Subject: Delivery robot for our town service – 20 a year

Hello,

We run a parcel and meal delivery service and build our own field equipment. We need a small public-road delivery robot: a low, self-driving carrier that takes exchangeable top modules. We expect to build 20 a year, and our own mechanics will repair them, so parts must be replaceable one by one.

The modules have a 400 x 300 mm footprint, stand up to 700 mm high, and centre on an 80 mm round spigot with an 8 mm keyway. The rest of their underside is open. Module and load weigh 30 kg together, centred over the spigot and no more than 150 mm above the deck. Each module carries the laser scanner and all-round cameras, and needs 24 V, data and a link to the emergency stop. One person must change it in under a minute, without tools.

With a module on, road rules allow 1,200 mm long, 700 wide, 1,200 high and 6 km/h. For our vans, the carrier alone may be 850 x 600 mm, with its deck no higher than 450 mm, and 60 kg.

It must turn round in a 1.2 m passage, clear 40 mm objects, climb 10 degree ramps and stand there with the power off. It must stop within 1 m, and a touch at creeping speed may push with no more than 75 N. Bystanders must be able to stop it by hand, and staff to push a dead one away.

It works three hours on a charge, recharges in place within eight, and runs in rain (IP54) and up to 35 °C.

Please aim for €12,000 a robot in parts and bought units, and no more than €20,000 of tooling in all. We have a general workshop with assembly, welding and electrical benches. Our suppliers cast, mould, machine, print, press and bend metal and plastics, cut gears, extrude, mould rubber, coat, and fit circuit boards.

Regards,
Operations and Equipment

## Design

## What the pavement asks

I budget 50 kg for the carrier, so 80 kg laden. On 10 degrees the slope pulls with 80 x 9.81 x sin 10° = 136 N. On a 275 mm wheel that is 136 x 0.1375 / 2 = 9.4 N m at each of two wheels. At the 60 kg limit it would be 10.5 N m. A speed of 6 km/h is 116 rpm.

For strength I take three times the static wheel load, 3 x 270 = 810 N upward. To that I add 220 N sideways on one wheel: 80 kg on a 10 degree cross slope in a 0.1 g turn.

## Choices that set the layout

| Choice | Option | At the brief's limits | Result |
|---|---|---|---|
| Steering | Steered axle, wheelbase 366, 45° | Outer front wheel runs at √(591² + 366²) = 695 mm radius; the passage allows 600 | Out |
| | Four hub drives | About 7.5 kg a drive: 50 + 15 - 2 = 63 kg | Out, over 60 kg |
| | Two hub drives, one swivel caster | Farthest point 529 mm from the turning centre | Chosen |
| Drive | Direct | 4.3 N m from a 115 x 25 motor, against 9.4 | Out |
| | One planetary stage, 5:1 | 19 N m rated | Chosen |
| Large panels | Injection moulding | Eight panels: at most €2,500 a tool | Out |
| | Nylon powder printing | No tools; pegs and lugs printed on | Chosen |
| Module hold | Clips round the module | Each needs its own switch to prove it shut | Out |
| | One bolt into the spigot | One switch, one handle | Chosen |

Three wheels always touch the road, so no rocker is needed. The price is stability. With the load's centre 150 mm above the deck, I estimate the laden centre of mass 34 mm ahead of the middle and 322 mm up. It lies 132 mm from the tipping line with the caster trailing, so the robot tips at 22 degrees. With the caster swung inward that falls to about 17.

## Torque inside the wheel

A direct motor would need more than twice the stack length. The two shafts already end 35 mm apart on the centre line, so the 30 mm more that each side needs doesn't fit between the frames. A direct brake would also have to hold the full wheel torque.

The sun has 18 teeth, the planets 36 and the ring 90, all module 1. The carrier stands still and the ring turns with the wheel.

- **Motor:** 4.3 x 5 x 0.9 = 19 N m rated and 38 N m peak at the wheel, at 580 rpm on the rotor.
- **Brake:** spring-applied, 3 N m x 5 = 15 N m, or 1.6 times the 9.4 needed.
- **Teeth:** at the motor's peak of 8.5 N m each sun contact carries 315 N. Over a 12 mm face with a form factor of 0.31, that is 85 MPa, against about 300 for hardened 42CrMo4.
- **Bearings:** the tyre's middle plane, 225 mm from the centre line, lies between the hub bearings at 196.5 and 239. The worst case puts 1.26 kN on the outer 6004, whose static rating is about 5 kN.
- **Structure:** the 8 mm side frame takes 110 N m above the drive. Across 131 mm of net width that is 79 MPa, or at most 121 across the 85 mm beside the window; 6061-T6 yields at about 240.

## Stopping, and touching people

The controller ramps down at 2.5 m/s²: 1.67² / 5 = 0.56 m, plus 0.17 m for a 0.1 s delay. Braking is limited to 16 N m a wheel, or 233 N. That is 0.30 g laden, and the caster lifts at 0.35 g. On descents the speed is kept to 4 km/h.

Two stop channels run through all three buttons and the module. One second after either opens, relays cut the torque and the brakes close.

Each end has a sprung bumper with 25 mm of travel. Its two springs of about 0.84 N/mm push with 18 N at rest and 60 N at full depth. At 0.2 m/s it needs 13 mm to stop on the level and about 22 mm downhill, if the controller answers the bumper's switches within 10 ms; that is to be tested. A radar looks out through each bumper.

## A module that drops in

The deck socket has an 80 mm bore and an 8 mm dowel. An 8 mm bolt reaches 8 mm into the bore and withdraws by 10.4 mm. The module needs a groove for it 27 mm below the deck, and contact pads for twelve sprung pins.

The T-shaped handle swings through 60 degrees: 30 free, then 30 drawing the bolt. Ball plungers hold it open, so both hands can lift. A twist-in cap closes the empty socket.

## Making twenty a year

| Pieces | Material | Process and what it asks |
|---|---|---|
| Side frames | Aluminium 6061-T6 | Laser cut; bore and threads machined |
| Floor, bulkheads, deck, trays, strap | Aluminium 5052-H32 | Laser cut, some bent; flat patterns |
| Rails, ten cross members | Aluminium 6063-T6 | Sawn 30 x 30 profile |
| Panels, bumpers, ducts, skids, latch housing and handle | PA12 | Nylon powder printing; most visible ones painted |
| Top rim | ASA | Vacuum formed; one open pull, then routed |
| Wheels, motor housings, hub covers, socket | Aluminium 6061-T6 | Turned; round steps from few settings |
| Planet carrier, stub plate | Aluminium 7075-T6 | Turned and drilled |
| Sun shaft, ring gear | Steel 42CrMo4 | Hobbed or broached, hardened |
| Planets | Steel 16MnCr5 | Hobbed, hardened, ground |
| Latch bolt | Stainless 303 | Turned, tumbled |
| Tyres | EPDM | Compression moulded |
| Windows, lenses | Acrylic | Laser cut |

Only the tyre, the rim and the ring gear's teeth need tools of their own. Motor kits, brakes, encoders, bearings, caster, battery, computer, controller and sensors are bought, mostly sealed.

## Leads, air and water

The motors stand still in the body, so no drive lead twists. Leads between the electronics trays run along the side frames, clear of the battery's way out. One Bowden cable draws both brake levers from a handle behind a locked hatch.

A fan draws air through the floor, past a splash plate and a filter. At a third of its free 64 m³/h, 150 W warms the air by 21 K. A pipe drains the latch gutter, and a hose drains the socket.

## Building and reaching it

1. Fit ducts, caster well, battery tray, rails and skids to the floor plate.
2. Build each drive on its side frame, then join the frames with cross members.
3. Add caster, bulkheads, end panels and bumpers.
4. Fit battery, electronics, the last two members and the side panels.
5. Fit latch, socket and deck, then cap and wheels.

Each bumper comes off whole once the lid is off. The battery lifts out only after the deck and the socket plate.

## Check against the brief

- **Volume, 20 a year:** met by processes with little tooling.
- **Size, 850 x 600, deck 450:** met, 762 x 513 and 401 mm.
- **Road envelope:** met, 401 + 700 = 1,101 mm high.
- **60 kg:** met on an estimate of 50 kg; to be weighed.
- **30 kg load:** met for the side frames, gears and bearings worked above; the deck on its eight posts is to be tested. A person leaning on a rear deck corner can tip the empty robot. A skid under each rear corner, set out to 208 mm from the middle and 42 mm above the road, catches it at about 15 degrees, or 12 with the caster swung inward; the laden robot would go over at 22 and 17. A load of 700 N on the skid's tip bends it at 12 MPa and pulls each of its two M6 screws with 1.1 kN. About 450 N on the deck's front edge tips the empty robot by 25 degrees; a front skid must be added. The tilt that remains, laden too, is to be tested.
- **6 km/h:** met on the level, where the motor's 4.3 / 15 x 60.7 = 17 V stays under 24; held to 4 km/h downhill.
- **1.2 m passage:** met, 1,058 mm swept.
- **40 mm clearance:** met between the wheels, 42 mm under the skids, 49.5 mm under the caster's fork and 50 mm under the splash plate and drain hose. That is unladen: tyre squash may use up the skids' 2 mm, and must be calculated.
- **10 degrees:** met for torque and holding. With the caster reversed, the tyres need a friction of about 0.43, to be tested in the wet.
- **Stop within 1 m:** met by calculation, 0.72 m on the level and about 0.62 m downhill. If power fails at speed the brakes close at once. Brakes of 4 N m would then pull 323 N, or 0.41 g laden, and the nose would dip; the front bumper base touches at 25 degrees. With the gears' loss the 3 N m ones pull 2 x 15 / 0.9 / 0.1375 = 242 N, or 0.31 g laden, which stops the robot in about 0.5 m on the level or downhill, and 15 N m still holds the 9.4. Lighter loads bring the caster closer to lifting: with 10 kg it lifts at 0.42 g, and the brakes pull 0.41. A buffered supply, for a ramp before they close, has to be designed, and that stop is to be tested with light loads.
- **75 N touch:** missed over the full width. The bumpers push with 60 N at full travel, but each is only 110 mm wide; the shell's corners and sides are rigid and rely on the sensors. A soft contact edge that stops the wheels must run round them and the wheels, within the 43 mm free on each side. Its section, its way over the panels' seams and past the turning wheels, and its place in the stop circuit are still to be worked out; its force is to be tested.
- **Stop by hand:** met, from the front left corner and from both sides, each button in both channels. At 345 mm they sit under the 0.6 m that ISO 13850 recommends, so modules need buttons too. Without the one in the right side panel, that side would rely on a button on the module.
- **Pushing a dead robot:** met for the brakes, freed by 22 of the cable's 25 mm, but it needs the hatch key; the push is to be measured.
- **Module interface and link:** drawn, with 24 V at 2 A. Is that enough, and may your modules gain the groove and pads? The 80 mm bore still needs a fit.
- **Change in a minute:** no tools needed; time to be tested.
- **Three hours:** to be tested. The estimate is 720 Wh x 0.8 / 150 W = 3.8 h, and three hours allow 720 x 0.8 / 3 = 192 W. Computer, router and brakes take 94 W and the module up to 48, so a full power budget is needed. A 25 Ah battery would last 3.2 h, a thin margin that hills or a module's own draw could use up. The 30 Ah one weighs about 1 kg more but fits the same 85 x 220 x 150 case: its 42 cells, 22 mm across and 71 long, stand six by seven in 132 x 154 mm.
- **Charging in eight hours:** met, 30 Ah / 5 A = 6 h, through the front socket.
- **IP54:** to be tested. The upright seams are lapped, not sealed, and drain at the floor.
- **35 °C:** to be tested. The air may reach 56 °C, near the usual 60 °C limit of lithium-ion cells; the battery's temperature must be worked out first.
- **Replaceable parts:** partly met. Panels and most units unscrew, and each drive comes off with its side frame. Drop sensors, antennas, windows and lenses are glued in; they need mounts that come apart. A hard bond would make deck, rim and ring one spare, so they are bedded in a soft sealant that can be cut and pulled apart. It needs no screws: the ring's lip holds the deck down, and the deck holds the rim. But each motor is bonded into its housing, and the battery is slow to reach. May motor and housing be one spare? If not, a motor seat that comes apart has to be worked out.
- **€12,000 and €20,000 tooling:** not costed. Printed panels, flat plates, stock profile and two identical drives serve both.

The model that follows still lacks the soft contact edge, front skid, buffered supply, socket fit and separable mounts named above. It can't be released until these are in, the questions are answered, costs and open sums are worked out and the tests above are passed.

design.py (build123d, millimetres) builds the pieces and their assembly, and ends with product, the parts list, where each made piece names the folder of its shop programs. Its other words: bodies: what moves as one, the first standing still; joins: how the copies of a body hold; joints: a tree, each at 0 in the pose drawn; stops: copies that meet at the end of a range; couples: gears, screws, belts and cables; followers: pushed along until they touch; rolls: how it runs on the floor; springs: their two ends; cables: drawn only; order: each copy with the way it comes from, and how far; show: about six seconds of the product at work; along: threaded on before the wire is fixed; carries: the load of its use; yearly: how many are made in a year; spec: the ratings, loads, sizes and flows of such a product; drives: what moves each axis; tools: tool points with their payload. Part 1 of 5:

FILE: design.py
import math
from functools import cache

from build123d import *


def sin(a):
    return math.sin(math.radians(a))


def cos(a):
    return math.cos(math.radians(a))


def tan(a):
    return math.tan(math.radians(a))


def circle(d, angles, x=0, y=0):
    """Points on a circle of diameter d."""
    return [(x + d / 2 * cos(a), y + d / 2 * sin(a)) for a in angles]


def grid(dx, dy, x=0, y=0):
    """The corners of a rectangle."""
    return [(x + i * dx / 2, y + j * dy / 2) for i in (-1, 1) for j in (-1, 1)]


# ---------------------------------------------------------------- main sizes
WHEEL_D, TRACK = 275, 450
AXLE_X, AXLE_Z = 148, WHEEL_D / 2
SHELL_BOTTOM, SHELL_TOP, RIM_TOP, DECK_TOP = 62, 418.5, 420, 401

# ---------------------------------------------------------------- shell
# Rows: height, half length, half width, fullness of the plan (2 is an ellipse).
SHELL_ROWS = [(56, 246, 165.5, 4.3), (75, 260, 178, 4.3), (100, 274.5, 190.5, 4.25), (150, 291, 204, 4.2), (210, 301, 210.5, 4.15),
              (270, 306, 215, 4.15), (330, 307, 216.5, 4.15), (375, 300.5, 212.5, 4.15), (400, 291, 204.5, 4.15), (424, 274.5, 189, 4.15)]
RIM_ROWS = [(398, 252, 167, 5.5), (401, 257.5, 172.5, 5.15), (406, 264, 178.5, 4.7), (413, 269.5, 183.5, 4.35), (426, 275.5, 189.5, 4.1)]
WALL, RIM_WALL, SEAM = 3, 2.7, 0.8
LIP, LIP_PLAY, LIP_DEPTH = 7, 0.3, 5.5  # tongue behind each seam
RIM_GAP, RIM_SEAL = 2, (3, 6)  # sponge tape between rim and panels: thickness and depth
WAIST_Z, SKIRT_Z, SEAM_TIP_X = 265.5, 135, 274
CHEEK_X, CHEEK_LEAN, CHEEK_R, BROW_ANGLE = 219.5, 18, 36, 46
ARCH_R, ARCH_FLOOR, ARCH_COVE, ARCH_EDGE = 156, 179, 17, 3
HUB_HOLE_R, PLINTH_HOLE_R, PLINTH_HOLE_Z, ARCH_SEAL_T = 64, 59, 140, 12
FACET_Y, FACET_Z, FACET_SLOPE, FACET_BLEND, PANE_T = 204, 392, 40, 8, 3
# Outlines on the lamp facet: down its slope, along the robot.
WINDOW_LOW, WINDOW_HIGH = [(2.5, 0), (-0.6, 151)], [(-25, 0), (-26.3, 135)]
LENS_LOW, LENS_HIGH = [(-0.6, 151.8), (-4, 168), (-10, 183), (-21, 197), (-37, 208)], [(-38.6, 208), (-30.4, 175), (-26.4, 135.8)]
LAMP_AT = (-19.5, 176)
SIDE_SENSOR_AT, SIDE_SENSOR_DIP, SIDE_SENSOR_SIZE = (182, 395.5), 6, (8, 26, 6)  # y and z of its back; it looks this much under level
CAMERA_AT, CAMERA_DIP, CAMERA, CAMERA_PITCH, CAMERA_PLUG = (295, 366), 12, (90, 25, 25), 45, 36  # x and z of its face, in a niche of the front
LAMP_BOARD, LAMP_PITCH, LAMP_DEPTH, BOARD_T = (14, 44), 36, 10, 1.6
RIM_OPENING = [(236, 105), (200, 148), (-160, 148)]
SERVICE_Y, SERVICE_Z, SERVICE_FLOOR, SERVICE_SIZE, SERVICE_WALL = 116, 177, 258, (54, 74), 5  # pocket in the front, behind a locked hatch
SWITCH_AT, CHARGE_AT, RELEASE_AT, RELEASE_DEPTH = (102, 158), (128, 158), (SERVICE_Y, 193), 34  # y and z on the pocket's floor
HATCH_LAP, HATCH_PLAY, HATCH_WALL, HATCH_TRAVEL = 2.5, 0.4, 2, 60
LOCK_AT, LOCK_D, LOCK_FLAT, LOCK_L, LOCK_HEAD, LOCK_PLUG_D = (293, SERVICE_Y, 236), 16, 13.5, 16, (19, 2), 11  # cam lock over the hatch
CAM_L, CAM_W, CAM_T, CAM_GRIP, LOCK_TURN, LOCK_NUT = 30, 13, 2, 16.2, 90, (19, 2.5, 2)  # nut: across flats, height, and depth under the head as sold
# Drop sensors: y and z on an end panel, and x and y of the spot of road that each looks at. The rear one is drawn at the front end.
FRONT_DROP, REAR_DROP, DROP_SENSOR, DROP_RECESS = ((100, 335), (1070, 290)), ((-90, 100), (390, 0)), (12, 30), 5.5
ANTENNA_AT, ANTENNA = (269, -85, 371), (44, 14)  # on a shelf in each upper end panel, beyond deck and module
FRONT_STOP_AT, REAR_STOP_AT, STOP_PAD, STOP_DEPTH = (345, 36), (345, 106), (40, 5), 36  # height and angle round the shell
# How the large panels lie in the sintering chamber.
SIDE_NEST, UPPER_NEST, FRONT_NEST, REAR_NEST = (150, 25, 54), (54, 90, 0), (282, 73, 0), (69, 256, 0)

# ---------------------------------------------------------------- pods
PLINTH_R, PLINTH_LOW, PLINTH_HIGH, PLINTH_FACE, PLINTH_BLEND = 63, 130, 272, 322, 7
POD_R, POD_BASE = 55, 326
POD_TRAVEL, BULKHEAD_X, GUIDE_Z, GUIDE_BACK, GUIDE_L = 25, 296, (150, 255), 263, 100
POD_PLAY, POD_WAY_WALL, POD_WAY_END, PLINTH_PAD_R, WEEP_D = 0.8, 2.5, 311, 48, 4  # the pod sinks into a well in its plinth
POD_SEAT = GUIDE_BACK - 1 + GUIDE_L
GUIDE_FRONT, GUIDE_D, BUSH_L = POD_SEAT - POD_TRAVEL - 1, 15, 9
POD_SPRING = dict(wire=1.6, outer=20, active_coils=11, free_length=81, fitted_length=70)
RADAR_Z, RADAR_PITCH, RADAR_HOLE, RADAR_LIFT, GASKET_T = 203, 50, 14, 2, 3
POD_SWITCH_X, SWITCH_FACE, SWITCH_HOLES = GUIDE_BACK - 2, 14, (12, 20)  # 1.5 from the 13 mm targets
CHIN_X, CHIN_Z = 268, 71.5  # screw from below that ties the front plinth to the lower panel
REAR_CHIN_X, REAR_CHIN_Y, REAR_CHIN_Z = 250, 32, 142  # two screws from inside the caster well tie the rear one

# ---------------------------------------------------------------- deck, socket and latch
DECK_T, DECK_PLAY = 3, 1
EDGE_BREAK = 0.3  # on the cut edges of deck and floor plate that a hand meets
T_BAR, T_STEM_END, T_STEM_HALF, T_BAR_HALF = (-240, -221.5), -185.5, 30, (120, 136)
DISH_D, DISH_DEPTH, CAP_D, CAP_TOP = 119, 4.5, 101, 399.5
RING_LIP_D, RING_LIP_T, RING_D, RING_BOTTOM, RING_PILOT, CAP_SEAT = 128, 1.5, 121, 386, 3, 391
CAP_SEAL_T, CAP_SEAL_ROOM, SOCKET_THREADS = 4, 2.6, (12.5, 10.5)  # soft sponge under the cap's flange; depths from above and below
SPIGOT_D, SOCKET_D, SOCKET_PCD = 80, 104, 92  # the module's 80 mm spigot
KEY_D, KEY_L, KEY_TIP, KEY_Z = 8, 16, 35.5, 378  # dowel that sets the module's heading and takes its twist
RING_ANGLES, SOCKET_ANGLES, DOCK_D, DOCK_H, DOCK_FLAT = (45, 135, 225, 315), (25, 110, 250, 335), 36, 10, 9.3
DOCK_PCD, DOCK_PIN, DOCK_PRESS, DOCK_STROKE = 24, (2, 7), 1.5, 2.5  # a latched spigot presses the pins in by 1.5 of their 2.5
DOCK_PINS = circle(DOCK_PCD, range(0, 360, 30))
CAP_DIP, CAP_REST_PLAY = 0.5, 0.05  # seal and pins lift the cap against bolt and dowel; it is pressed down a little further to latch
CAP_LEAD, CAP_OUT = 60, 180  # the cap twists in on the dowel by a right-hand groove: its lead, and the angle that takes the cap out of the socket
SOCKET_DRAIN, DRAIN_SPIGOT, HOSE, HOSE_Z = (-17, 17), (8, 6, 20), (10, 7), (50, 355)  # takes the socket's rain through the floor
# The hinge lies behind a module of 400 x 300. The handle tips up freely, and then its fork draws the bolt.
HINGE_X, HINGE_Z, THUMB_END, LATCH_SWING, LATCH_FREE, HANDLE_PLAY = -216, 393.5, -196, 60, 30, 0.7
HINGE_PIN_D, HINGE_SEAT, HINGE_BORE = 4, 3.95, 4.3  # solid pins: the knurled 6 mm bite into the lug, and the handle runs on the smooth rest
BOLT_Z, BOLT_D, NECK_D, NECK_END, FORK_R, FORK_NOSE = 374, 8, 4, -188, 20, 3
BOLT_TRAVEL = 2 * FORK_R * sin((LATCH_SWING - LATCH_FREE) / 2)
BOLT_HEAD = HINGE_X + BOLT_TRAVEL / 2 - FORK_NOSE
BOLT_TAIL, BOLT_TIP, BOLT_GUIDE, LATCH_SCREW_Y = BOLT_HEAD - 3, -32, (-179, -165), 54
CLIP_X, CLIP_T, COLLAR_D, COLLAR_L, WASHER_T = -115, 0.9, 13, 6, 1.6
STOP_CLIP_X, BOLT_SEAL = BOLT_GUIDE[0] - CLIP_T, (11.4, 2.7)  # seat for an O-ring 8 x 2
SEAL_LEAD_L, SEAL_LEAD_ANGLE = 1.5, 15  # ISO 3601-2 lead-in on each shoulder of the bolt that enters the O-ring
SEAL_LEAD_D = BOLT_D - 2 * SEAL_LEAD_L * tan(SEAL_LEAD_ANGLE)
DETENT_AT, DETENT_BITE = (15, 6), 0.8  # the balls lie over the open handle's stem: along it and above it
GUTTER_TOP, GUTTER_WALL, GUTTER_HALF, TROUGH_Z, BAR_UNDER, GUTTER_SEAL_T = 391, 5, 37, 383, 389, 6
DRAIN, PIPE_D, PIPE_BORE, PIPE_CUP, PIPE_Z = (-185.5, -20), 16, 14, 16, 187.5  # takes the deck's rain from the latch to the caster well
ELBOW, ELBOW_BORE, ELBOW_R = [(DRAIN[1], 176), (-68, 160), (-68, 110)], 12, 12  # y and z of its way round the caster's plate
LATCH_SPRING = dict(wire=0.9, outer=11, active_coils=14, free_length=68, fitted_length=CLIP_X - COLLAR_L - BOLT_GUIDE[1] - WASHER_T)

# ---------------------------------------------------------------- frame
PROFILE, SLOT_W, SLOT_LIP, SLOT_ROOM, SLOT_DEPTH, CORE_D = 30, 8.2, 2.1, 16.5, 9, 6.8  # 30 series profile, 8 mm slot
CORNER_HOLE, CORNER_PITCH, DATUM_D = 4.2, 23.2, 5  # a pin in one corner hole clocks each cross member; a hole marks its middle
FLOOR_T, SIDE_T, BULKHEAD_T, TRAY_T, STRAP_T = 4, 8, 4, 3, 2
FLOOR_TOP, FRAME_HALF, FRAME_TOP, FRAME_END = SHELL_BOTTOM + FLOOR_T, 145, 360, 225
# Three wheels always touch the road, and the module's socket keeps the load over the middle of the deck.
# With 30 kg centred 150 over the deck it tips sideways at 22 degrees, or at 17 with the caster swung inward; the controller keeps turns under 0.1 g.
CASTER_X, CASTER_D, CASTER_H, CASTER_TRAIL, CASTER_HOLES, CASTER_PLATE = -180, 125, 155, 38, (60, 80), (85, 100, 3)
TOP_Z, MID_Z, LOW_Z = FRAME_TOP - PROFILE / 2, 222, CASTER_H + PROFILE / 2
END_X, MOTOR_BEAM_X, SOCKET_BEAM_X, BEAM_THREAD = FRAME_END - PROFILE / 2, 100, -45, 20
CASTER_BEAMS = [(CASTER_X + s * CASTER_HOLES[0] / 2, LOW_Z) for s in (-1, 1)]
TRAY_BEAMS = [CASTER_BEAMS[1], (-38, LOW_Z)]
MID_BEAMS = [(x, MID_Z) for x in (-END_X, MOTOR_BEAM_X, END_X)]
TOP_BEAMS = [(x, TOP_Z) for x in (-END_X, SOCKET_BEAM_X, MOTOR_BEAM_X, END_X)]
BEAMS = CASTER_BEAMS + TRAY_BEAMS[1:] + MID_BEAMS + TOP_BEAMS
RAIL_ENDS, RAIL_Y, RAIL_Z = (-180, 78), FRAME_HALF - PROFILE / 2, FLOOR_TOP + PROFILE / 2
RAIL_SCREW_X, FLOOR_SCREW_X = (-150, -50, 55), (-105, -65, 65)
SKID_X, SKID_PITCH, SKID_Z, SKID_Y, SKID_HALF = -150, 30, 42, (117, 208), (28, 36)  # under the rear corners; half widths at foot and tip
SIDE_FOOT_X, SIDE_KNEE_Z = 180, 115
SIDE_WINDOWS = [(-185, -62, 198, 315), (-28, 76, 198, 315), (124, 188, 250, 315), (-150, 55, 104, 146)]
BULKHEAD_SCREW_Y, BULKHEAD_Z, BULKHEAD_HALF, BULKHEAD_WINDOW = 55, (183, FRAME_TOP), 92, (268, 44)
WELL_R, WELL_WALL, WELL_PLAY, WELL_NECK = CASTER_D / 2 + 7.5, 2.5, 0.5, (92, 104)  # the well's dome follows the wheel; panel and plinth are notched round it
WELL_EAR_R, WELL_EARS = 118, (40, 108, 252, 320)
# The air enters over a splash plate, rises through a filter and a box in which water falls back, and leaves by a hood in front of the brakes.
FAN_X, FAN_Z, FAN_SIZE, FAN_T, FAN_PITCH, FAN_BOSS = -94, 163, 80, 25, 71.5, 8
INLET_X, INLET_HALF, DUCT_WALL, FILTER_Z, FILTER_T, SPLASH_Z = (-65, -24), 85, 2.5, 84, 12, 50
AIR_BOX = [(INLET_X[0], FLOOR_TOP), (INLET_X[0], 100), (-95, 128), (-128, 140), (-128, FAN_Z - FAN_BOSS), (FAN_X - FAN_SIZE / 2, FAN_Z - FAN_BOSS),
           (FAN_X - FAN_SIZE / 2, FAN_Z), (FAN_X + FAN_SIZE / 2, FAN_Z), (FAN_X + FAN_SIZE / 2, 154), (INLET_X[1], 140), (INLET_X[1], FLOOR_TOP)]
INLET_MIDDLE, INLET_SIZE = sum(INLET_X) / 2, (INLET_X[1] - INLET_X[0] - 2 * DUCT_WALL, 2 * (INLET_HALF - DUCT_WALL))
HOOD_X, HOOD_HALF, HOOD_TOP, OUTLET_Z, OUTLET_SIZE, OUTLET_PITCH, MAT_T = (197, 240), 75, 110, 88, (30, 42), 47, 3
POST_D, POST_Y, POST_FOOT = 16, 120, 4
SOCKET_PLATE_HALF, SOCKET_SCREW_Y, SOCKET_SLIDE = 72, 60, 32
# Where the panels are held. A side panel is located by its screw behind the wheel; its other holes are slots.
SIDE_EARS, SIDE_LUG, ARCH_SCREW, EAR_T, EAR_SLOT, EAR_THREAD = (-135, 135), (-156, 164, 146), (62, 175), 4, 3, 10
END_EAR_Y, PEG_D, PEG_HOLE = 78, 6, 7
PLINTH_BOSSES, PLINTH_PEGS = ([(y, z) for y in (-30, 30)] for z in (290, 195))
LOWER_PEGS, UPPER_PEGS = [(y, 195) for y in (-76, 76)], [(y, 290) for y in (-80, 80)]
END_LUG, SKIRT_LUG_X, SKIRT_LUG_Y, LUG_H, BOSS_D = (195, 130), (-100, -10, 85), 158.5, 11, 14

# ---------------------------------------------------------------- electrical units
BATTERY, BATTERY_X, BATTERY_WALL, STRAP_W, BEND_R = (85, 220, 150), 34.5, 30, 36, 2
PAD_T, PAD_ROOM, PAD_Y = 5, 3.3, 55  # the strap squeezes the pads by a third
BATTERY_Z = FLOOR_TOP + STRAP_T + PAD_ROOM
BATTERY_STUDS, STRAP_H = grid(50, 170, BATTERY_X), BATTERY_Z + BATTERY[2] - FLOOR_TOP - PROFILE
CLINCH_HOLE, STANDOFF_D = 5.4, 4.2
SPEAKER_X, SPEAKER_PITCH = 116, 42
BUFFER_H, BUFFER_Y, TRAY_SCREW_Y = 20, 128, 134
REAR_TRAY, REAR_TRAY_Z = (-192, -16, 138), LOW_Z + PROFILE / 2 + BUFFER_H
FRONT_TRAY, FRONT_TRAY_Z, CABLE_SLOT, TONGUE_Y, TONGUE_W = (85, 224.5, 142), MID_Z + PROFILE / 2, (155, 7.5, 76, 21), 55, 24
LINER_T = 1
# Units on the trays: middle, and the screws about it.
COMPUTER = ((-125, 0), grid(80, 196))
ROUTER = ((-45, -62), [(0, -50), (0, 50)])
CONVERTER = ((-45, 62), [(0, -43), (0, 43)])
CONTROLLER = ((155, -67), grid(60, 117))
CONTACTOR = ((188, 46), [(0, -21), (0, 21)])
FUSE = ((190, 106), [(0, -28), (0, 28)])
MAIN_BOARD, MAIN_BOARD_SIZE, STANDOFF_H, FOOT_T = ((127, 73), grid(72, 100)), (80, 108), 10, 2
IMU = ((END_X, 0), [(0, -22), (0, 22)])
COMPUTER_SIZE, ROUTER_SIZE, CONVERTER_SIZE, CONTROLLER_SIZE = (100, 184, 62), (50, 88, 30), (50, 74, 32), (83, 102, 32)
CONTACTOR_SIZE, FUSE_SIZE, IMU_SIZE = (34, 32, 40), (38, 46, 22), (26, 34, 14)
BATTERY_POSTS, POST_H, PLUG_H, TERMINAL_H = {"minus": (66, -80), "plus": (66, 96), "charge": (66, 78), "enable": (66, 60)}, 6, 3, 10
# Sockets: where each sits on its unit's case, and the way that it faces.
COMPUTER_PORTS = {name: ((50, 12 * n - 84, 50), (1, 0, 0)) for n, name in enumerate(
    ["right sensor", "speaker", "controller", "router", "right drop", "front radar", "camera", "imu", "rear radar", "rear drop", "module", "supply", "board", "left drop",
     "left sensor"])}
ROUTER_PORTS = {name: ((x, y, 30), (0, 0, 1)) for name, x, y in [("data", 1, 20), ("supply", 15, 36), ("front antenna", 15, -30), ("rear antenna", 15, -6)]}
CONVERTER_PORTS = {"in": ((15, 26, 32), (0, 0, 1)), "computer": ((-1, -8, 32), (0, 0, 1)), "router": ((15, -26, 32), (0, 0, 1))}
CONTROLLER_PORTS = {**{name: ((x, 51, 20), (0, 1, 0)) for name, x in [("right encoder", -33), ("left hall", -24), ("left U", -15), ("left V", -9), ("left W", -3),
                                                                        ("right W", 3), ("right V", 9), ("right U", 15), ("right hall", 24), ("left encoder", 33)]},
                    **{name: ((x, y, 32), (0, 0, 1)) for name, x, y in [("plus", 33, 37), ("minus", -31, -13), ("return", -11, -13), ("data", -31, -37), ("enable", 5, 37),
                                                                             ("guard", -11, 37)]}}
CONTACTOR_PORTS = {"in": ((0, 10, 40), (0, 0, 1)), "out": ((0, -10, 40), (0, 0, 1)), "coil": ((-10, 0, 40), (0, 0, 1))}
FUSE_PORTS = {name: ((x, y, 22), (0, 0, 1)) for name, x, y in [("in", -4, 14), ("out", -4, -10), ("branch", -12, 2), ("charger", 12, 14), ("charge", 12, -10)]}
IMU_PORTS = {"data": ((-13, 0, 8), (-1, 0, 0))}
BOARD_PLUGS = {**{name: (-33, y) for name, y in [("rear right lamp", -40), ("module", -25.5), ("computer", -8), ("latch switch", 5), ("rear pod", 17), ("rear left lamp", 29),
                                                 ("fan", 39)]},
               **{name: (33, y) for name, y in [("front right lamp", -41.5), ("enable", -28.5), ("contactor", -12.5), ("front pod", 1), ("front stop", 17), ("front left lamp", 31)]},
               "left brake": (-19, -47), "right brake": (1, -47), "guard": (21, -47), "rear stop": (-21, 47), "converter": (-5, 47), "minus": (11, 47), "plus": (17, 47), "right stop": (-23, -20)}
LANE_Y, LANE_Z, LANE_PITCH = 139, 268, 5  # the leads between the trays lie one over another along the side frames, clear of the battery's way out

# ---------------------------------------------------------------- wheel drive; its z is the distance from the robot's middle
MODULE, SUN_TEETH, PLANET_TEETH, RING_TEETH, BACKLASH = 1, 18, 36, 90, 0.06
PLANET_R, PLANET_ANGLES, RATIO = MODULE * (SUN_TEETH + PLANET_TEETH) / 2, (0, 120, 240), RING_TEETH / SUN_TEETH
MOTOR_D, MOTOR_STACK, MOTOR_BORE, MOTOR_SEAT, MOTOR_MOUTH, HOUSING_D = 115, 25, 72, 127, 89, 132
COVER_FACE, BRAKE_D, BRAKE_L, BRAKE_PCD, BRAKE_ANGLES, BRACKET_T = 82, 87, 42.3, 72, (30, 150, 270), 4
ENCODER_Z, READER_HOLES = COVER_FACE - BRAKE_L - BRACKET_T, [(-14, 33.4), (14, 33.4)]
BRAKE_HUB_Z, CIRCLIP_GROOVE = COVER_FACE - 24, (13.4, 1.1)  # DIN 471 14 x 1
BRAKE_SEAL_Z = (COVER_FACE - 15, COVER_FACE - 3)  # rubber band round the friction disc
LEVER_Z, LEVER_R, LEVER_RISE, LEVER_SWING, RELEASE_LOOP = 55, 80, 30, 8, 30  # the brakes' release levers point forward and up
LEVER_X, RELEASE_Z, RELEASE_PULL = AXLE_X + LEVER_R * cos(LEVER_RISE), AXLE_Z + LEVER_R * sin(LEVER_RISE), 2 * LEVER_R * sin(LEVER_SWING)
INNER_BEARING_Z, OUTER_BEARING_Z, SEAL_Z, HUB_BEARING_Z, STUB_BEARING_Z = 85, 135, 181.5, 193, 233
NOSE_END, GEAR_Z, GEAR_W, PLANET_BEARING_Z, CARRIER_FACE, STUB_Z = 200, 211, 12, 213, 210, (224, 232)
HUB_D, HUB_PILOT, HUB_PCD, RING_Z, HUB_FACE = 118, 96, 106, (204, 230), 238
HOUSING_PCD, COVER_PCD, NOSE_PCD = 80, 123.5, 39
LEAD_HOLES, LEAD_HOLE_D = dict(zip(("hall", "U", "V", "W"), circle(101, (66, 80, 90, 100)))), 6
SIX, BETWEEN, FOUR = range(0, 360, 60), range(30, 360, 60), range(45, 360, 90)
NOSE_SCREWS, NOSE_DOWELS, CARRIER_SINK = (30, 150, 210, 330), (90, 270), 5.4
PIN_POCKET, PIN_FOOT, PIN_SCREW_Z, SHIM_T = 3.3, 4, NOSE_END + 1, 0.3
PIN_SINK = 2.24 * 5 + 2 * (PIN_SCREW_Z - NOSE_END)
SPINDLE_PILOT, SPINDLE_D, SUN_TIP, HUB_KEYWAY, LEAD_IN = 64, 60, 19.9, 2.8, 0.5
SEAL_TRACK_END, SPINDLE_END = SEAL_Z + 7.5, SEAL_Z + 10  # running face for a DIN 3760 seal 60 x 80 x 8, and the end of its lead-in
JOURNAL, BEARING_SEAT, ROTOR_SEAT = 20.01, 41.99, 21.95  # k5 and N7 for the ring of a 6004 that turns; sliding fit in the rotor hub
STILL_JOURNAL, STILL_SEAT = 19.99, 42.02  # g6 and H7 for the ring that stands still: it slides
ROTOR_KEY, BRAKE_KEY = (6, 20, 114, 22, 3.5), (5, 16, 67, 14, 3)  # DIN 6885: width, length, middle, shaft, depth in the shaft
ROTOR_HOLES, WHEEL_WINDOWS = (14, 50), (22, 152)  # diameter and circle
TYRE_W, RIM_D, RIM_FLANGE_D, RIM_W, WHEEL_CAP_D, WHEEL_CAP_EDGE, WHEEL_CAP_RISE = 33, 216, 225, 24, 203, 244, 12.5
TYRE_BORE, BEAD_SQUEEZE, CAP_REST = 211, 0.6, 239.5
RIM_IN, RIM_OUT, RIM_PCD, WEB_Z, RIM_RECESS = (TRACK - RIM_W) / 2, (TRACK + RIM_W) / 2, 192, (230, 243), 240.5
GROOVE_D, GROOVE_W, FLANGE_GROOVE, COVER_GROOVE = 93, 2.7, 205.3, 226  # for O-rings 93 x 2

# Turned outlines: corners (diameter, z) outside and inside, both with z rising.
HOUSING = ([(HOUSING_D, MOTOR_MOUTH), (HOUSING_D, FRAME_HALF), (SPINDLE_PILOT, FRAME_HALF), (SPINDLE_PILOT, 152.5), (SPINDLE_D, 152.5), (SPINDLE_D, SEAL_TRACK_END),
            (58, SPINDLE_END), (53.5, SPINDLE_END), (53.5, HUB_BEARING_Z), (50.01, HUB_BEARING_Z), (50.01, NOSE_END)],
           [(MOTOR_D + 0.05, MOTOR_MOUTH), (MOTOR_D + 0.05, MOTOR_SEAT), (111.5, MOTOR_SEAT), (111.5, OUTER_BEARING_Z), (STILL_SEAT, OUTER_BEARING_Z),
            (STILL_SEAT, OUTER_BEARING_Z + 12 + SHIM_T), (35, OUTER_BEARING_Z + 12 + SHIM_T), (35, 148.5), (28, 148.5), (28, NOSE_END)])
END_COVER = ([(HOUSING_D, COVER_FACE), (HOUSING_D, MOTOR_MOUTH), (MOTOR_D, MOTOR_MOUTH), (MOTOR_D, 91.5), (52, 91.5), (52, INNER_BEARING_Z + 12)],
             [(35, COVER_FACE), (35, INNER_BEARING_Z), (STILL_SEAT, INNER_BEARING_Z), (STILL_SEAT, INNER_BEARING_Z + 12)])
ROTOR_SHAFT = ([(11.98, ENCODER_Z - 18), (11.98, ENCODER_Z), (13.98, ENCODER_Z), (13.98, COVER_FACE - 6), (19, COVER_FACE - 6), (19, INNER_BEARING_Z),
                (JOURNAL, INNER_BEARING_Z), (JOURNAL, INNER_BEARING_Z + 12), (ROTOR_SEAT, INNER_BEARING_Z + 12), (ROTOR_SEAT, MOTOR_SEAT + 2), (26, MOTOR_SEAT + 2),
                (26, OUTER_BEARING_Z), (JOURNAL, OUTER_BEARING_Z), (JOURNAL, OUTER_BEARING_Z + 12), (15, OUTER_BEARING_Z + 12), (15, GEAR_Z - 5),
                (SUN_TIP, GEAR_Z), (SUN_TIP, GEAR_Z + GEAR_W)], [])
ROTOR_HUB = ([(26, INNER_BEARING_Z + 12), (26, 98), (77, 98), (77, 100), (MOTOR_BORE - 0.05, 100), (MOTOR_BORE - 0.05, MOTOR_SEAT + 2)],
             [(22, INNER_BEARING_Z + 12), (22, MOTOR_SEAT + 2)])
HUB_FLANGE = ([(HUB_D, SEAL_Z - 0.5), (HUB_D, RING_Z[0]), (HUB_PILOT - 0.05, RING_Z[0]), (HUB_PILOT - 0.05, 209.5)],
              [(80, SEAL_Z - 0.5), (80, SEAL_Z + 8), (61.5, SEAL_Z + 8), (61.5, HUB_BEARING_Z), (64.98, HUB_BEARING_Z), (64.98, NOSE_END), (76, NOSE_END), (76, 209.5)])
RING_GEAR = ([(HUB_D, RING_Z[0]), (HUB_D, RING_Z[1])],
             [(HUB_PILOT, RING_Z[0]), (HUB_PILOT, GEAR_Z - 1), (MODULE * (RING_TEETH - 2), GEAR_Z - 1), (MODULE * (RING_TEETH - 2), GEAR_Z + GEAR_W + 1),
              (HUB_PILOT, GEAR_Z + GEAR_W + 1), (HUB_PILOT, RING_Z[1])])
HUB_COVER = ([(HUB_PILOT - 0.05, 224.5), (HUB_PILOT - 0.05, RING_Z[1]), (HUB_D, RING_Z[1]), (HUB_D, HUB_FACE), (51.95, HUB_FACE), (51.95, 248.5)],
             [(76, 224.5), (76, STUB_BEARING_Z), (BEARING_SEAT, STUB_BEARING_Z), (BEARING_SEAT, STUB_BEARING_Z + 12 + SHIM_T),
              (35, STUB_BEARING_Z + 12 + SHIM_T), (35, 246), (0, 246)])
CARRIER = ([(27.95, NOSE_END - 4), (27.95, NOSE_END), (53.5, NOSE_END), (53.5, NOSE_END + 0.8), (72, NOSE_END + 0.8), (72, CARRIER_FACE)],
           [(22, NOSE_END - 4), (22, CARRIER_FACE)])
STUB_PLATE = ([(72, STUB_Z[0]), (72, STUB_Z[1]), (25.5, STUB_Z[1]), (25.5, STUB_BEARING_Z), (STILL_JOURNAL, STUB_BEARING_Z), (STILL_JOURNAL, STUB_BEARING_Z + 12)], [])
PLANET = ([(MODULE * (PLANET_TEETH + 2), GEAR_Z), (MODULE * (PLANET_TEETH + 2), GEAR_Z + GEAR_W)],
          [(22.5, GEAR_Z), (22.5, PLANET_BEARING_Z), (25.988, PLANET_BEARING_Z), (25.988, GEAR_Z + GEAR_W)])
PLANET_PIN = ([(9.98, CARRIER_FACE - PIN_FOOT), (9.98, CARRIER_FACE), (14, CARRIER_FACE), (14, PLANET_BEARING_Z), (10.005, PLANET_BEARING_Z), (10.005, STUB_Z[0] + 3)], [])
PLANET_SPACER = ([(14, PLANET_BEARING_Z + 8), (14, STUB_Z[0])], [(10.2, PLANET_BEARING_Z + 8), (10.2, STUB_Z[0])])
WHEEL = ([(RIM_FLANGE_D, RIM_IN - 3), (RIM_FLANGE_D, RIM_IN), (RIM_D, RIM_IN), (RIM_D, RIM_OUT), (179.9, RIM_OUT), (179.9, CAP_REST), (129, CAP_REST), (122, WEB_Z[1])],
         [(206, RIM_IN - 3), (206, WEB_Z[0]), (128, WEB_Z[0]), (120, HUB_FACE), (52, HUB_FACE), (52, WEB_Z[1])])
RIM_RING = ([(RIM_FLANGE_D, RIM_OUT), (RIM_FLANGE_D, RIM_OUT + 2), (WHEEL_CAP_D + 2.4, WHEEL_CAP_EDGE)],
            [(180, RIM_OUT), (180, RIM_RECESS), (WHEEL_CAP_D, RIM_RECESS), (WHEEL_CAP_D, WHEEL_CAP_EDGE)])
DECK_RING = ([(RING_D, RING_BOTTOM - RING_PILOT), (RING_D, DECK_TOP - RING_LIP_T), (RING_LIP_D, DECK_TOP - RING_LIP_T), (RING_LIP_D, DECK_TOP)],
             [(SOCKET_D + 0.1, RING_BOTTOM - RING_PILOT), (SOCKET_D + 0.1, RING_BOTTOM), (SPIGOT_D, RING_BOTTOM), (SPIGOT_D, CAP_SEAT), (CAP_D + 1, CAP_SEAT),
              (CAP_D + 1, DECK_TOP - DISH_DEPTH), (DISH_D, DECK_TOP)])
SOCKET = ([(SOCKET_D, FRAME_TOP + TRAY_T), (SOCKET_D, RING_BOTTOM)], [(SPIGOT_D, FRAME_TOP + TRAY_T), (SPIGOT_D, RING_BOTTOM)])
DECK_POST = ([(POST_D, 0), (POST_D, DECK_TOP - DECK_T - FRAME_TOP)], [(6.6, 0), (6.6, POST_FOOT), (11, POST_FOOT), (11, DECK_TOP - DECK_T - FRAME_TOP)])
LATCH_BOLT = ([(SEAL_LEAD_D, BOLT_TAIL), (BOLT_D, BOLT_TAIL + SEAL_LEAD_L), (BOLT_D, BOLT_TIP - 2), (BOLT_D - 4, BOLT_TIP)], [])
# Lead-ins at the neck's end and on the unloaded wall of the stop clip's groove
NECK_LEAD_IN, CLIP_LEAD_IN = ([(SEAL_LEAD_D, x), (BOLT_D, x + SEAL_LEAD_L)] for x in (NECK_END, BOLT_GUIDE[0]))
LATCH_COLLAR = ([(COLLAR_D, CLIP_X - COLLAR_L), (COLLAR_D, CLIP_X)], [(BOLT_D + 0.1, CLIP_X - COLLAR_L), (BOLT_D + 0.1, CLIP_X)])
CLIP_GROOVE = (7, 0.95)  # for DIN 6799 7
CLIP_GROOVES = (CLIP_X, BOLT_GUIDE[0] - CLIP_GROOVE[1])

PITCH = {3: 0.5, 4: 0.7, 5: 0.8, 6: 1, 8: 1.25}
CLEAR = {3: 3.4, 4: 4.5, 5: 5.5, 6: 6.6, 8: 9}
UP = (Align.CENTER, Align.CENTER, Align.MIN)
DOWN = (Align.CENTER, Align.CENTER, Align.MAX)
FAR = 400
SIDES = (1, -1)


# ================================================================ helpers
def screws_of(unit):
    (x, y), holes = unit
    return [(x + u, y + v) for u, v in holes]


def at(point, way=(0, 0, 1), x=None):
    """A place whose z points along way."""
    return Plane(point, x_dir=x or ((0, 1, 0) if abs(way[0]) > 0.9 else (1, 0, 0)), z_dir=way).location


def on_face(z, spots, down=False):
    return [at((x, y, z), (0, 0, -1 if down else 1)) for x, y in spots]


def block(x0, x1, y0, y1, z0, z1, mode=Mode.ADD):
    with Locations(((x0 + x1) / 2, (y0 + y1) / 2, (z0 + z1) / 2)):
        Box(abs(x1 - x0), abs(y1 - y0), abs(z1 - z0), mode=mode)


def rod(d, z0, z1, mode=Mode.ADD):
    with Locations((0, 0, min(z0, z1))):
        Cylinder(d / 2, abs(z1 - z0), align=UP, mode=mode)


def drill(places, d, depth):
    """Flat-ended holes that go down from each place."""
    with Locations(*places):
        Cylinder(d / 2, depth, align=DOWN, mode=Mode.SUBTRACT)


def drill_depth(size, depth):
    """How deep the tap drill goes for a blind thread."""
    return depth + 3 * PITCH[size]


def tap(places, size, depth):
    """Blind tapped holes that go down from each place."""
    drill(places, size, depth)
    drill(places, size - PITCH[size], drill_depth(size, depth))


def countersink(places, size, depth):
    drill(places, CLEAR[size], depth)
    with Locations(*places):
        Cone(0, 1.12 * size, 1.12 * size, align=DOWN, mode=Mode.SUBTRACT)


def lead_ins(places, d):
    """Chamfers on the mouths of holes that go down from each place."""
    with Locations(*places):
        Cone(d / 2, d / 2 + LEAD_IN, LEAD_IN, align=DOWN, mode=Mode.SUBTRACT)


def lathe_outline(outside, inside, edge=0.5):
    """Half section (radius, z) of a turned piece, with a lead-in chamfer on each square outer corner."""
    corners = [Vector(d / 2, z) for d, z in outside + inside[::-1]]
    if not inside or not inside[-1][0]:
        corners.insert(len(outside), Vector(0, outside[-1][1]))
    if not inside:
        corners.append(Vector(0, outside[0][1]))
    points = []
    for before, here, after in zip(corners[-1:] + corners, corners, corners[1:] + corners[:1]):
        a, b = here - before, after - here
        if here.X and a.normalized().cross(b.normalized()).Z > 0.99:
            size = min(edge, round(0.3 * min(a.length, b.length), 1))
            points += [here - a.normalized() * size, here + b.normalized() * size]
        else:
            points.append(here)
    return [(p.X, p.Y) for p in points]


def spin(points, mode=Mode.ADD, arc=360):
    """Revolves a half section (radius, z) about z."""
    with BuildSketch(Plane.XZ) as section:
        Polygon(*points, align=None)
    revolve(section.sketch, Axis.Z, arc, mode=mode)


def shaft_groove(z, root, width):
    spin([(root / 2, z), (root / 2 + 3, z), (root / 2 + 3, z + width), (root / 2, z + width)], Mode.SUBTRACT)


def teeth(count, tip, root, thinner):
    """Outline of involute teeth, 20 degrees, with one tooth on +x."""
    pitch = MODULE * count / 2
    base, involute = pitch * cos(20), lambda a: math.degrees(math.tan(a) - a)

    def flank(r, middle, way):
        half = math.degrees((math.pi * MODULE / 2 - thinner) / 2 / pitch) + involute(math.radians(20)) - involute(math.acos(min(base / r, 1)))
        return r * cos(middle + way * half), r * sin(middle + way * half)

    start, edges = max(base, root), []
    for k in range(count):
        middle = 360 * k / count
        for way in (-1, 1):
            edges.append(Edge.make_three_point_arc(*(flank(r, middle, way) for r in (start, (start + tip) / 2, tip))))
            if root < base:
                edges.append(Edge.make_line(flank(root, middle, way), flank(start, middle, way)))
        edges.append(Edge.make_line(flank(tip, middle, -1), flank(tip, middle, 1)))
        edges.append(Edge.make_line(flank(root, middle, 1), flank(root, middle + 360 / count, -1)))
    return Face(Wire(edges))


# ================================================================ skin
def row_at(rows, z):
    """Half length, half width and fullness at height z, on a fair curve through the rows."""
    steps = [b[0] - a[0] for a, b in zip(rows, rows[1:])]
    k = min(max(sum(r[0] <= z for r in rows) - 1, 0), len(steps) - 1)
    t, h, out = (z - rows[k][0]) / steps[k], steps[k], []
    for c in (1, 2, 3):
        rates = [(b[c] - a[c]) / s for a, b, s in zip(rows, rows[1:], steps)]
        inner = [(p * j + q * i) / (i + j) for p, q, i, j in zip(rates, rates[1:], steps, steps[1:])]
        slopes = [2 * rates[0] - inner[0], *inner, 2 * rates[-1] - inner[-1]]
        out.append((1 + 2 * t) * (1 - t) ** 2 * rows[k][c] + t * (1 - t) ** 2 * h * slopes[k] + t * t * (3 - 2 * t) * rows[k + 1][c] + t * t * (t - 1) * h * slopes[k + 1])
    return out


def on_skin(rows, z, angle):
    a, b, n = row_at(rows, z)
    r = (abs(cos(angle)) ** n + abs(sin(angle)) ** n) ** (-1 / n)
    return Vector(a * r * cos(angle), b * r * sin(angle), z)


def skin_x(y, z):
    """How far forward the shell's skin lies at y and z."""
    a, b, n = row_at(SHELL_ROWS, z)
    return a * (1 - abs(y / b) ** n) ** (1 / n)


def skin_slopes(rows, z, angle):
    """The skin's rise for each mm of height, and its outward normal."""
    along = on_skin(rows, z, angle + 0.1) - on_skin(rows, z, angle - 0.1)
    rise = (on_skin(rows, z + 0.05, angle) - on_skin(rows, z - 0.05, angle)) * 10
    return rise, along.cross(rise).normalized()


def plan(rows, z, inset=0, drop=0):
    """The closed outline, at height z - drop, of the face that lies inset under the skin."""
    points = []
    for angle in range(0, 360, 9):
        rise, normal = skin_slopes(rows, z, angle)
        point = on_skin(rows, z, angle) - normal * inset
        points.append(point + rise * (z - drop - point.Z))
    return Wire([Edge.make_spline(points, periodic=True, parameters=list(range(len(points) + 1)))])


@cache
def skin(inset):
    """The shell's plain body, or one that lies inset under it."""
    return Solid.make_loft([plan(SHELL_ROWS, z, inset) for z in (56, 76, 100, 128, 158, 190, 222, 254, 286, 318, 349, 378, 403, 424)])


@cache
def dish(outset):
    """The hollow of the rim, or a body that lies outset round it."""
    return Solid.make_loft([plan(RIM_ROWS, z, -outset, outset) for z in (398, 401, 405, 409.5, 414.5, 420, 426)])


def facet(side, depth=0):
    """The sloping flat that carries the window and the lamps: x runs down the slope, y along the robot."""
    normal = Vector(0, side * sin(FACET_SLOPE), cos(FACET_SLOPE))
    return Plane(Vector(0, side * FACET_Y, FACET_Z) - normal * depth, x_dir=(0, side * cos(FACET_SLOPE), -sin(FACET_SLOPE)), z_dir=normal)


def behind_facet(side, spot, end=1):
    """Where a lamp board lies on its bosses; z points into the robot."""
    return facet(side, LAMP_DEPTH).location * Pos(spot[0], -side * end * spot[1]) * Rot(180, 0, 0)


def under_window(edge):
    middle = edge @ 0.5
    return middle.Z < FACET_Z and any(abs(facet(side).to_local_coords(middle).Z) < 0.01 for side in SIDES)


def on_arch(edge):
    spots = [edge @ t for t in (0.2, 0.5, 0.8)]
    return edge.geom_type == GeomType.BSPLINE and all(math.hypot(p.X - AXLE_X, p.Z - AXLE_Z) < ARCH_R + 0.1 and p.Z > SHELL_BOTTOM for p in spots)


@cache
def hull(inset, arches):
    """The shell's body, inset under the skin, with the lamp facets, and the wheel arches on the sides named."""
    with BuildPart() as body:
        add(skin(inset))
        with Locations(*[facet(side, inset + PANE_T * bool(inset)) for side in SIDES]):
            Box(200, 2 * FAR, 60, align=UP, mode=Mode.SUBTRACT)
        if not inset:
            fillet(body.edges().filter_by(under_window), FACET_BLEND)
        for side in arches:
            with BuildPart(mode=Mode.SUBTRACT) as arch:
                with Locations(at((AXLE_X, side * (ARCH_FLOOR - inset), AXLE_Z), (0, side, 0), (1, 0, -1))):
                    Cylinder(ARCH_R + inset, 80, align=UP)
                fillet(arch.edges().filter_by(GeomType.CIRCLE).sort_by(Axis.Y)[0 if side > 0 else -1], ARCH_COVE + inset)
        if arches and not inset:
            fillet(body.edges().filter_by(on_arch), ARCH_EDGE)
    return body.part


def cheek_x(z):
    return CHEEK_X - (WAIST_Z - z) * tan(CHEEK_LEAN)


def brow_x(z):
    return SEAM_TIP_X - (z - WAIST_Z) / tan(BROW_ANGLE)


def zone(name, grow):
    """A panel's outline seen from the side (x, z), grown all round."""
    low, high = SHELL_BOTTOM - 30, RIM_TOP + 30
    half = {"lower": [(cheek_x(low), low), (FAR, low), (FAR, WAIST_Z), (CHEEK_X, WAIST_Z)],
            "upper": [(SEAM_TIP_X, WAIST_Z), (FAR, WAIST_Z), (FAR, high), (brow_x(high), high)],
            "skirt": [(cheek_x(low), low), (cheek_x(SKIRT_Z), SKIRT_Z)],
            "side": [(cheek_x(SKIRT_Z), SKIRT_Z), (CHEEK_X, WAIST_Z), (SEAM_TIP_X, WAIST_Z), (brow_x(high), high)]}[name]
    with BuildSketch() as outline:
        Polygon(*half, *([(-x, z) for x, z in half[::-1]] if name in ("skirt", "side") else []), align=None)
        if cheeks := [v for v in outline.vertices() if abs(abs(v.X) - CHEEK_X) < 0.01]:
            fillet(cheeks, CHEEK_R)
        offset(amount=grow, kind=Kind.INTERSECTION)
    return outline.sketch


def across(sketch, y0):
    """A side view drawn out across the robot, from y0 to beyond its left side."""
    with BuildPart() as prism:
        with BuildSketch(Plane.XZ.offset(-y0)):
            add(sketch)
        extrude(amount=y0 - FAR)
    return prism.part


def panel_wall(name, arches, y0, lip_box=None):
    """The wall of one panel. lip_box (x0, x1, z0, z1) holds the stretch of its edge that carries a tongue for its neighbours."""
    own = zone(name, -SEAM / 2)
    with BuildPart() as wall:
        add(hull(0, arches))
        add(hull(LIP_DEPTH if lip_box else WALL, arches), mode=Mode.SUBTRACT)
        if lip_box:
            x0, x1, z0, z1 = lip_box
            window = Face.make_rect(x1 - x0, z1 - z0, Plane(((x0 + x1) / 2, (z0 + z1) / 2)))
            band = Sketch((zone(name, LIP) - zone(name, -LIP) & window).faces())
            add(across(own + band, y0), mode=Mode.INTERSECT)
            add((across(zone(name, 2) - band, y0 - 1) & hull(WALL, arches)).solids(), mode=Mode.SUBTRACT)
            beyond = Sketch((zone(name, LIP + 1) - own).faces())
            add((across(beyond, y0 - 1) - hull(WALL + LIP_PLAY, arches)).solids(), mode=Mode.SUBTRACT)
        else:
            add(across(own, y0), mode=Mode.INTERSECT)
        block(-FAR, FAR, -FAR, FAR, SHELL_BOTTOM, SHELL_TOP, Mode.INTERSECT)
        if arches:
            with Locations(at((AXLE_X, 0, AXLE_Z), (0, 1, 0))):
                Cylinder(HUB_HOLE_R, 2 * FAR, mode=Mode.SUBTRACT)
    return wall.part

def pegs(spots, arches):
    """Posts that reach from the bulkhead to the panel's wall, each with a peg."""
    with BuildPart() as posts:
        with Locations(*on_bulkhead(spots)):
            Cylinder(BOSS_D / 2, 100, align=DOWN)
        add(hull(WALL / 2, arches), mode=Mode.INTERSECT)
        peg_tips(spots)
    return posts.part


def peg_tips(spots):
    with Locations(*on_bulkhead(spots)):
        add(turned((0, 0), (PEG_D, 0), (PEG_D, BULKHEAD_T + 1), (PEG_D - 3, BULKHEAD_T + 4), (0, BULKHEAD_T + 4)))


def ears(places, reach, rib, arches):
    """Tabs that lie on the frame and run along x to the panel's wall; from reach on, a rib of height rib stiffens each."""
    with BuildPart() as tabs:
        for place in places:
            with Locations(place * Pos(-6 - EAR_SLOT, 0)):
                Box(130, 22, EAR_T, align=(Align.MIN, Align.CENTER, Align.MIN))
            with BuildSketch(Plane(place * Rot(90, 0, 0))):
                Polygon((reach, EAR_T / 2), (reach + 120, EAR_T / 2), (reach + 120, rib), align=None)
            extrude(amount=WALL / 2, both=True)
        add(hull(WALL / 2, arches), mode=Mode.INTERSECT)
    return tabs.part


def lugs(spots, way, arches):
    """Feet that lie on the floor plate and reach along way to the panel's wall."""
    with BuildPart() as feet:
        for x, y in spots:
            with Locations(at((x, y, FLOOR_TOP), x=way) * Pos(-5, 0)):
                Box(60, 16, LUG_H, align=(Align.MIN, Align.CENTER, Align.MIN))
        add(hull(WALL / 2, arches), mode=Mode.INTERSECT)
        insert_holes(on_face(FLOOR_TOP, spots, down=True))
    return feet.part


def insert_holes(places):
    drill(places, 5, 9.5)


def stadium(radius, x, low=PLINTH_LOW):
    """The upright outline of plinth and pod, in the plane at x."""
    with BuildSketch(Plane.YZ.offset(x)) as outline:
        with Locations((0, (low + PLINTH_HIGH) / 2)):
            SlotCenterToCenter(PLINTH_HIGH - low, 2 * radius, rotation=90)
    return outline.sketch


def window_outline():
    with BuildSketch() as outline:
        with BuildLine():
            low, high = (ThreePointArc((end[0], -end[1]), middle, end) for middle, end in (WINDOW_LOW, WINDOW_HIGH))
            Line(low @ 0, high @ 0)
            Line(low @ 1, high @ 1)
        make_face()
    return outline.sketch


def lens_outline():
    with BuildSketch() as outline:
        with BuildLine():
            ThreePointArc(*LENS_LOW[:3])
            ThreePointArc(*LENS_LOW[2:])
            Line(LENS_LOW[-1], LENS_HIGH[0])
            ThreePointArc(*LENS_HIGH)
            Line(LENS_HIGH[-1], LENS_LOW[0])
        make_face()
    return outline.sketch


def pane_rebate(side):
    """The seat of window and lenses, open toward the rim."""
    edge = [(s + 0.3, x + 0.2) for s, x in LENS_LOW]
    with BuildPart() as rebate:
        with BuildSketch(facet(side, PANE_T)):
            with BuildLine():
                ThreePointArc((edge[0][0], -edge[0][1]), (WINDOW_LOW[0][0] + 0.3, 0), edge[0])
                for end in SIDES:
                    ThreePointArc(*[(s, end * x) for s, x in edge[:3]])
                    ThreePointArc(*[(s, end * x) for s, x in edge[2:]])
                Polyline(edge[-1], (-48, edge[-1][1] + 0.6), (-48, -edge[-1][1] - 0.6), (edge[-1][0], -edge[-1][1]))
            make_face()
        extrude(amount=PANE_T + 2)
    return rebate.part


def lamp_mount(place):
    """Two bosses for tapping screws, and the opening between them."""
    feet = [place * Pos(0, s * LAMP_PITCH / 2) for s in SIDES]
    with Locations(*feet):
        Cylinder(3, LAMP_DEPTH - PANE_T - WALL + 1, align=DOWN)
    drill(feet, 1.8, 5.8)
    with Locations(place):
        Box(9, 25, LAMP_DEPTH, align=DOWN, mode=Mode.SUBTRACT)


def nested(shape, turn):
    """A panel as it lies in the sintering chamber."""
    with BuildPart() as laid:
        add(shape, rotation=turn)
    return laid.part


def mirrored_nest(turn):
    return -turn[0], turn[1], -turn[2]


def on_bulkhead(spots):
    """Places on the front bulkhead's outer face; z points into the robot."""
    return [at((FRAME_END + BULKHEAD_T, y, z), (-1, 0, 0)) for y, z in spots]


def side_ear_places(side):
    """Where a side panel's ears and lug lie; x points outward."""
    spots = [(x, FRAME_HALF + SIDE_T / 2, FRAME_TOP) for x in SIDE_EARS] + [SIDE_LUG]
    return [at((x, side * y, z), x=(0, side, 0)) for x, y, z in spots]


def arch_screw_place(side):
    return at((ARCH_SCREW[0], side * (FRAME_HALF + SIDE_T + EAR_T), ARCH_SCREW[1]), (0, side, 0))


def side_sensor_place(side):
    """The back of a side sensor; it looks along z."""
    y, z = SIDE_SENSOR_AT
    return at((0, side * y, z), (0, side * cos(SIDE_SENSOR_DIP), -sin(SIDE_SENSOR_DIP)), (0, side * sin(SIDE_SENSOR_DIP), cos(SIDE_SENSOR_DIP)))


def camera_place():
    """The camera's face; it looks along z."""
    return at((CAMERA_AT[0], 0, CAMERA_AT[1]), (cos(CAMERA_DIP), 0, -sin(CAMERA_DIP)))


def stop_place(spot):
    """A place just proud of the skin, with z outward and x upward."""
    rise, normal = skin_slopes(SHELL_ROWS, *spot)
    return at(on_skin(SHELL_ROWS, *spot) + normal * 0.5, normal, rise)


def stop_mount(spot):
    """A flat pad with the keyed 22.3 hole of IEC 60947-5-1."""
    with Locations(stop_place(spot)):
        Cylinder(STOP_PAD[0] / 2, STOP_PAD[1], align=DOWN)
        Cylinder(22.3 / 2, 2 * STOP_DEPTH, mode=Mode.SUBTRACT)
        Box(13, 3.2, 2 * STOP_DEPTH, align=(Align.MIN, Align.CENTER, Align.CENTER), mode=Mode.SUBTRACT)


def drop_place(drop, side=1):
    """The face of a drop sensor, just under the skin; it looks along z, and y points down."""
    (y, z), (spot_x, spot_y) = drop
    eye = Vector(skin_x(y, z), side * y, z)
    way = (Vector(spot_x, side * spot_y) - eye).normalized()
    return at(eye - way * DROP_RECESS, way, way.cross(Vector(0, 0, 1)))


def drop_mount(place):
    """A sleeve behind the skin, and its bore."""
    with BuildPart(mode=Mode.PRIVATE) as tube:
        with Locations(place):
            Cylinder(DROP_SENSOR[0] / 2 + WALL, DROP_SENSOR[1])
        add(skin(WALL / 2), mode=Mode.INTERSECT)
    add(tube.part)
    with Locations(place):
        Cylinder(DROP_SENSOR[0] / 2 + 0.15, 1.5 * DROP_SENSOR[1], mode=Mode.SUBTRACT)


@cache
def well_room(grow):
    """The room in which the caster's wheel swings, grown all round, about the swivel's axis."""
    r, axle = WELL_R + grow, CASTER_D / 2
    with BuildPart() as room:
        with BuildSketch(Plane.XZ):
            with BuildLine():
                Polyline((CASTER_TRAIL, axle + r), (0, axle + r), (0, 0), (CASTER_TRAIL + r, 0), (CASTER_TRAIL + r, axle))
                CenterArc((CASTER_TRAIL, axle), r, 0, 90)
            make_face()
        revolve(axis=Axis.Z)
    return room.part


def well_notch():
    """Cuts a rear piece, which is drawn at the front end, round the caster well."""
    with Locations(Pos(-CASTER_X, 0, 0) * Rot(0, 0, 180)):
        add(well_room(WELL_WALL + WELL_PLAY), mode=Mode.SUBTRACT)


def service_outline(grow, x):
    """The outline of the service pocket, grown all round, in the plane at x."""
    with BuildSketch(Plane.YZ.offset(x)) as outline:
        with Locations((SERVICE_Y, SERVICE_Z)):
            RectangleRounded(*(size + 2 * grow for size in SERVICE_SIZE), 10 + grow)
    return outline.sketch


def on_service_panel(spot, depth=0):
    return at((SERVICE_FLOOR - depth, *spot), (1, 0, 0))


def lock_place():
    """The seat of the lock's head; z points outward, and x along the cam, down into the hatch."""
    return at(LOCK_AT, (1, 0, 0), (0, 0, -1))


def cam_slot():
    """The slot in which the lock's cam swings."""
    with BuildSketch(Plane(lock_place()).offset(-CAM_GRIP - CAM_T - 0.2)) as sweep_of_cam:
        Circle(CAM_L + 1.5)
        with Locations((0, -CAM_W / 2 - 1)):
            Rectangle(FAR, FAR, align=(Align.MIN, Align.MIN), mode=Mode.INTERSECT)
    extrude(sweep_of_cam.sketch, CAM_T + 0.8, dir=(1, 0, 0), mode=Mode.SUBTRACT)


# ================================================================ shell pieces
def lens_way(end):
    """Room under a lens's edge, so that the side panel slides off while the lens stays."""
    low, high = (facet(1, PANE_T + 0.4).from_local_coords((s, -end * (x - 0.4))) for s, x in (LENS_LOW[0], LENS_HIGH[-1]))
    with BuildPart() as way:
        with BuildSketch(Plane.XZ.offset(-low.Y - 0.6)):
            Polygon((low.X, low.Z), (high.X, high.Z), (high.X, SHELL_TOP), (low.X + end * 10, SHELL_TOP), (low.X + end * 10, low.Z), align=None)
        extrude(amount=40, dir=(0, -1, 0))
    return way.part


@cache
def side_panel():
    *top, lug = side_ear_places(1)
    sensor, (height, width, depth) = side_sensor_place(1), SIDE_SENSOR_SIZE
    feet = [sensor * place for place in on_face(depth, both_sides([0], LAMP_PITCH / 2), down=True)]
    with BuildPart() as panel:
        add(panel_wall("side", (1,), 100))
        with Locations(*feet):  # bosses for the side sensor, and its opening under the window
            Cylinder(3, 8, align=DOWN)
        drill(feet, 1.8, 5.2)
        with Locations(sensor):
            Box(height + 1, width + 1, 21, align=UP, mode=Mode.SUBTRACT)
        add(dish(RIM_WALL + RIM_GAP), mode=Mode.SUBTRACT)
        add(pane_rebate(1), mode=Mode.SUBTRACT)
        add([lens_way(end) for end in SIDES], mode=Mode.SUBTRACT)
        add(ears(top, 7, -60, (1,)))
        add(ears([lug], 9, 90, (1,)))
        with BuildSketch(*[Plane(place) for place in (*top, lug)]):
            SlotOverall(CLEAR[4] + EAR_SLOT, CLEAR[4], rotation=90)
        extrude(amount=EAR_T, mode=Mode.SUBTRACT)
        with Locations(arch_screw_place(1) * Pos(0, 0, -EAR_T)):  # well for the screw behind the wheel
            Cylinder(8, ARCH_FLOOR - WALL / 2 - FRAME_HALF - SIDE_T, align=UP)
        drill([arch_screw_place(1) * Pos(0, 0, 30)], 11, 30)
        drill([arch_screw_place(1)], CLEAR[4], EAR_T)
        stop_mount(REAR_STOP_AT)
    return panel.part


def make_left_side_panel():
    return nested(side_panel(), SIDE_NEST)


def make_right_side_panel():
    return nested(mirror(side_panel(), Plane.XZ), mirrored_nest(SIDE_NEST))


@cache
def make_left_skirt():
    x, y, top = SIDE_LUG
    with BuildPart() as skirt:
        add(panel_wall("skirt", (1,), 100, (-cheek_x(SKIRT_Z) + 2 * LIP, AXLE_X, SKIRT_Z - 2 * LIP, SKIRT_Z + 2 * LIP)))
        add(lugs([(x, SKIRT_LUG_Y) for x in SKIRT_LUG_X], (0, 1, 0), (1,)))
        with BuildPart():  # bracket under the side panel's lug
            with BuildSketch(Plane.YZ.offset(x)):
                Polygon((y, top), (y + 16, top), (y + 16, SKIRT_Z - 3), (y + 50, SKIRT_Z - 3), (y + 50, top - 70), (y, top - 12), align=None)
            extrude(amount=WALL, both=True)
            add(hull(WALL / 2, (1,)), mode=Mode.INTERSECT)
        with Locations(SIDE_LUG):
            Cylinder(BOSS_D / 2, 12, align=DOWN)
        insert_holes([Pos(SIDE_LUG)])
    return skirt.part


def make_right_skirt():
    with BuildPart() as skirt:
        add(mirror(make_left_skirt(), Plane.XZ, mode=Mode.PRIVATE))
    return skirt.part
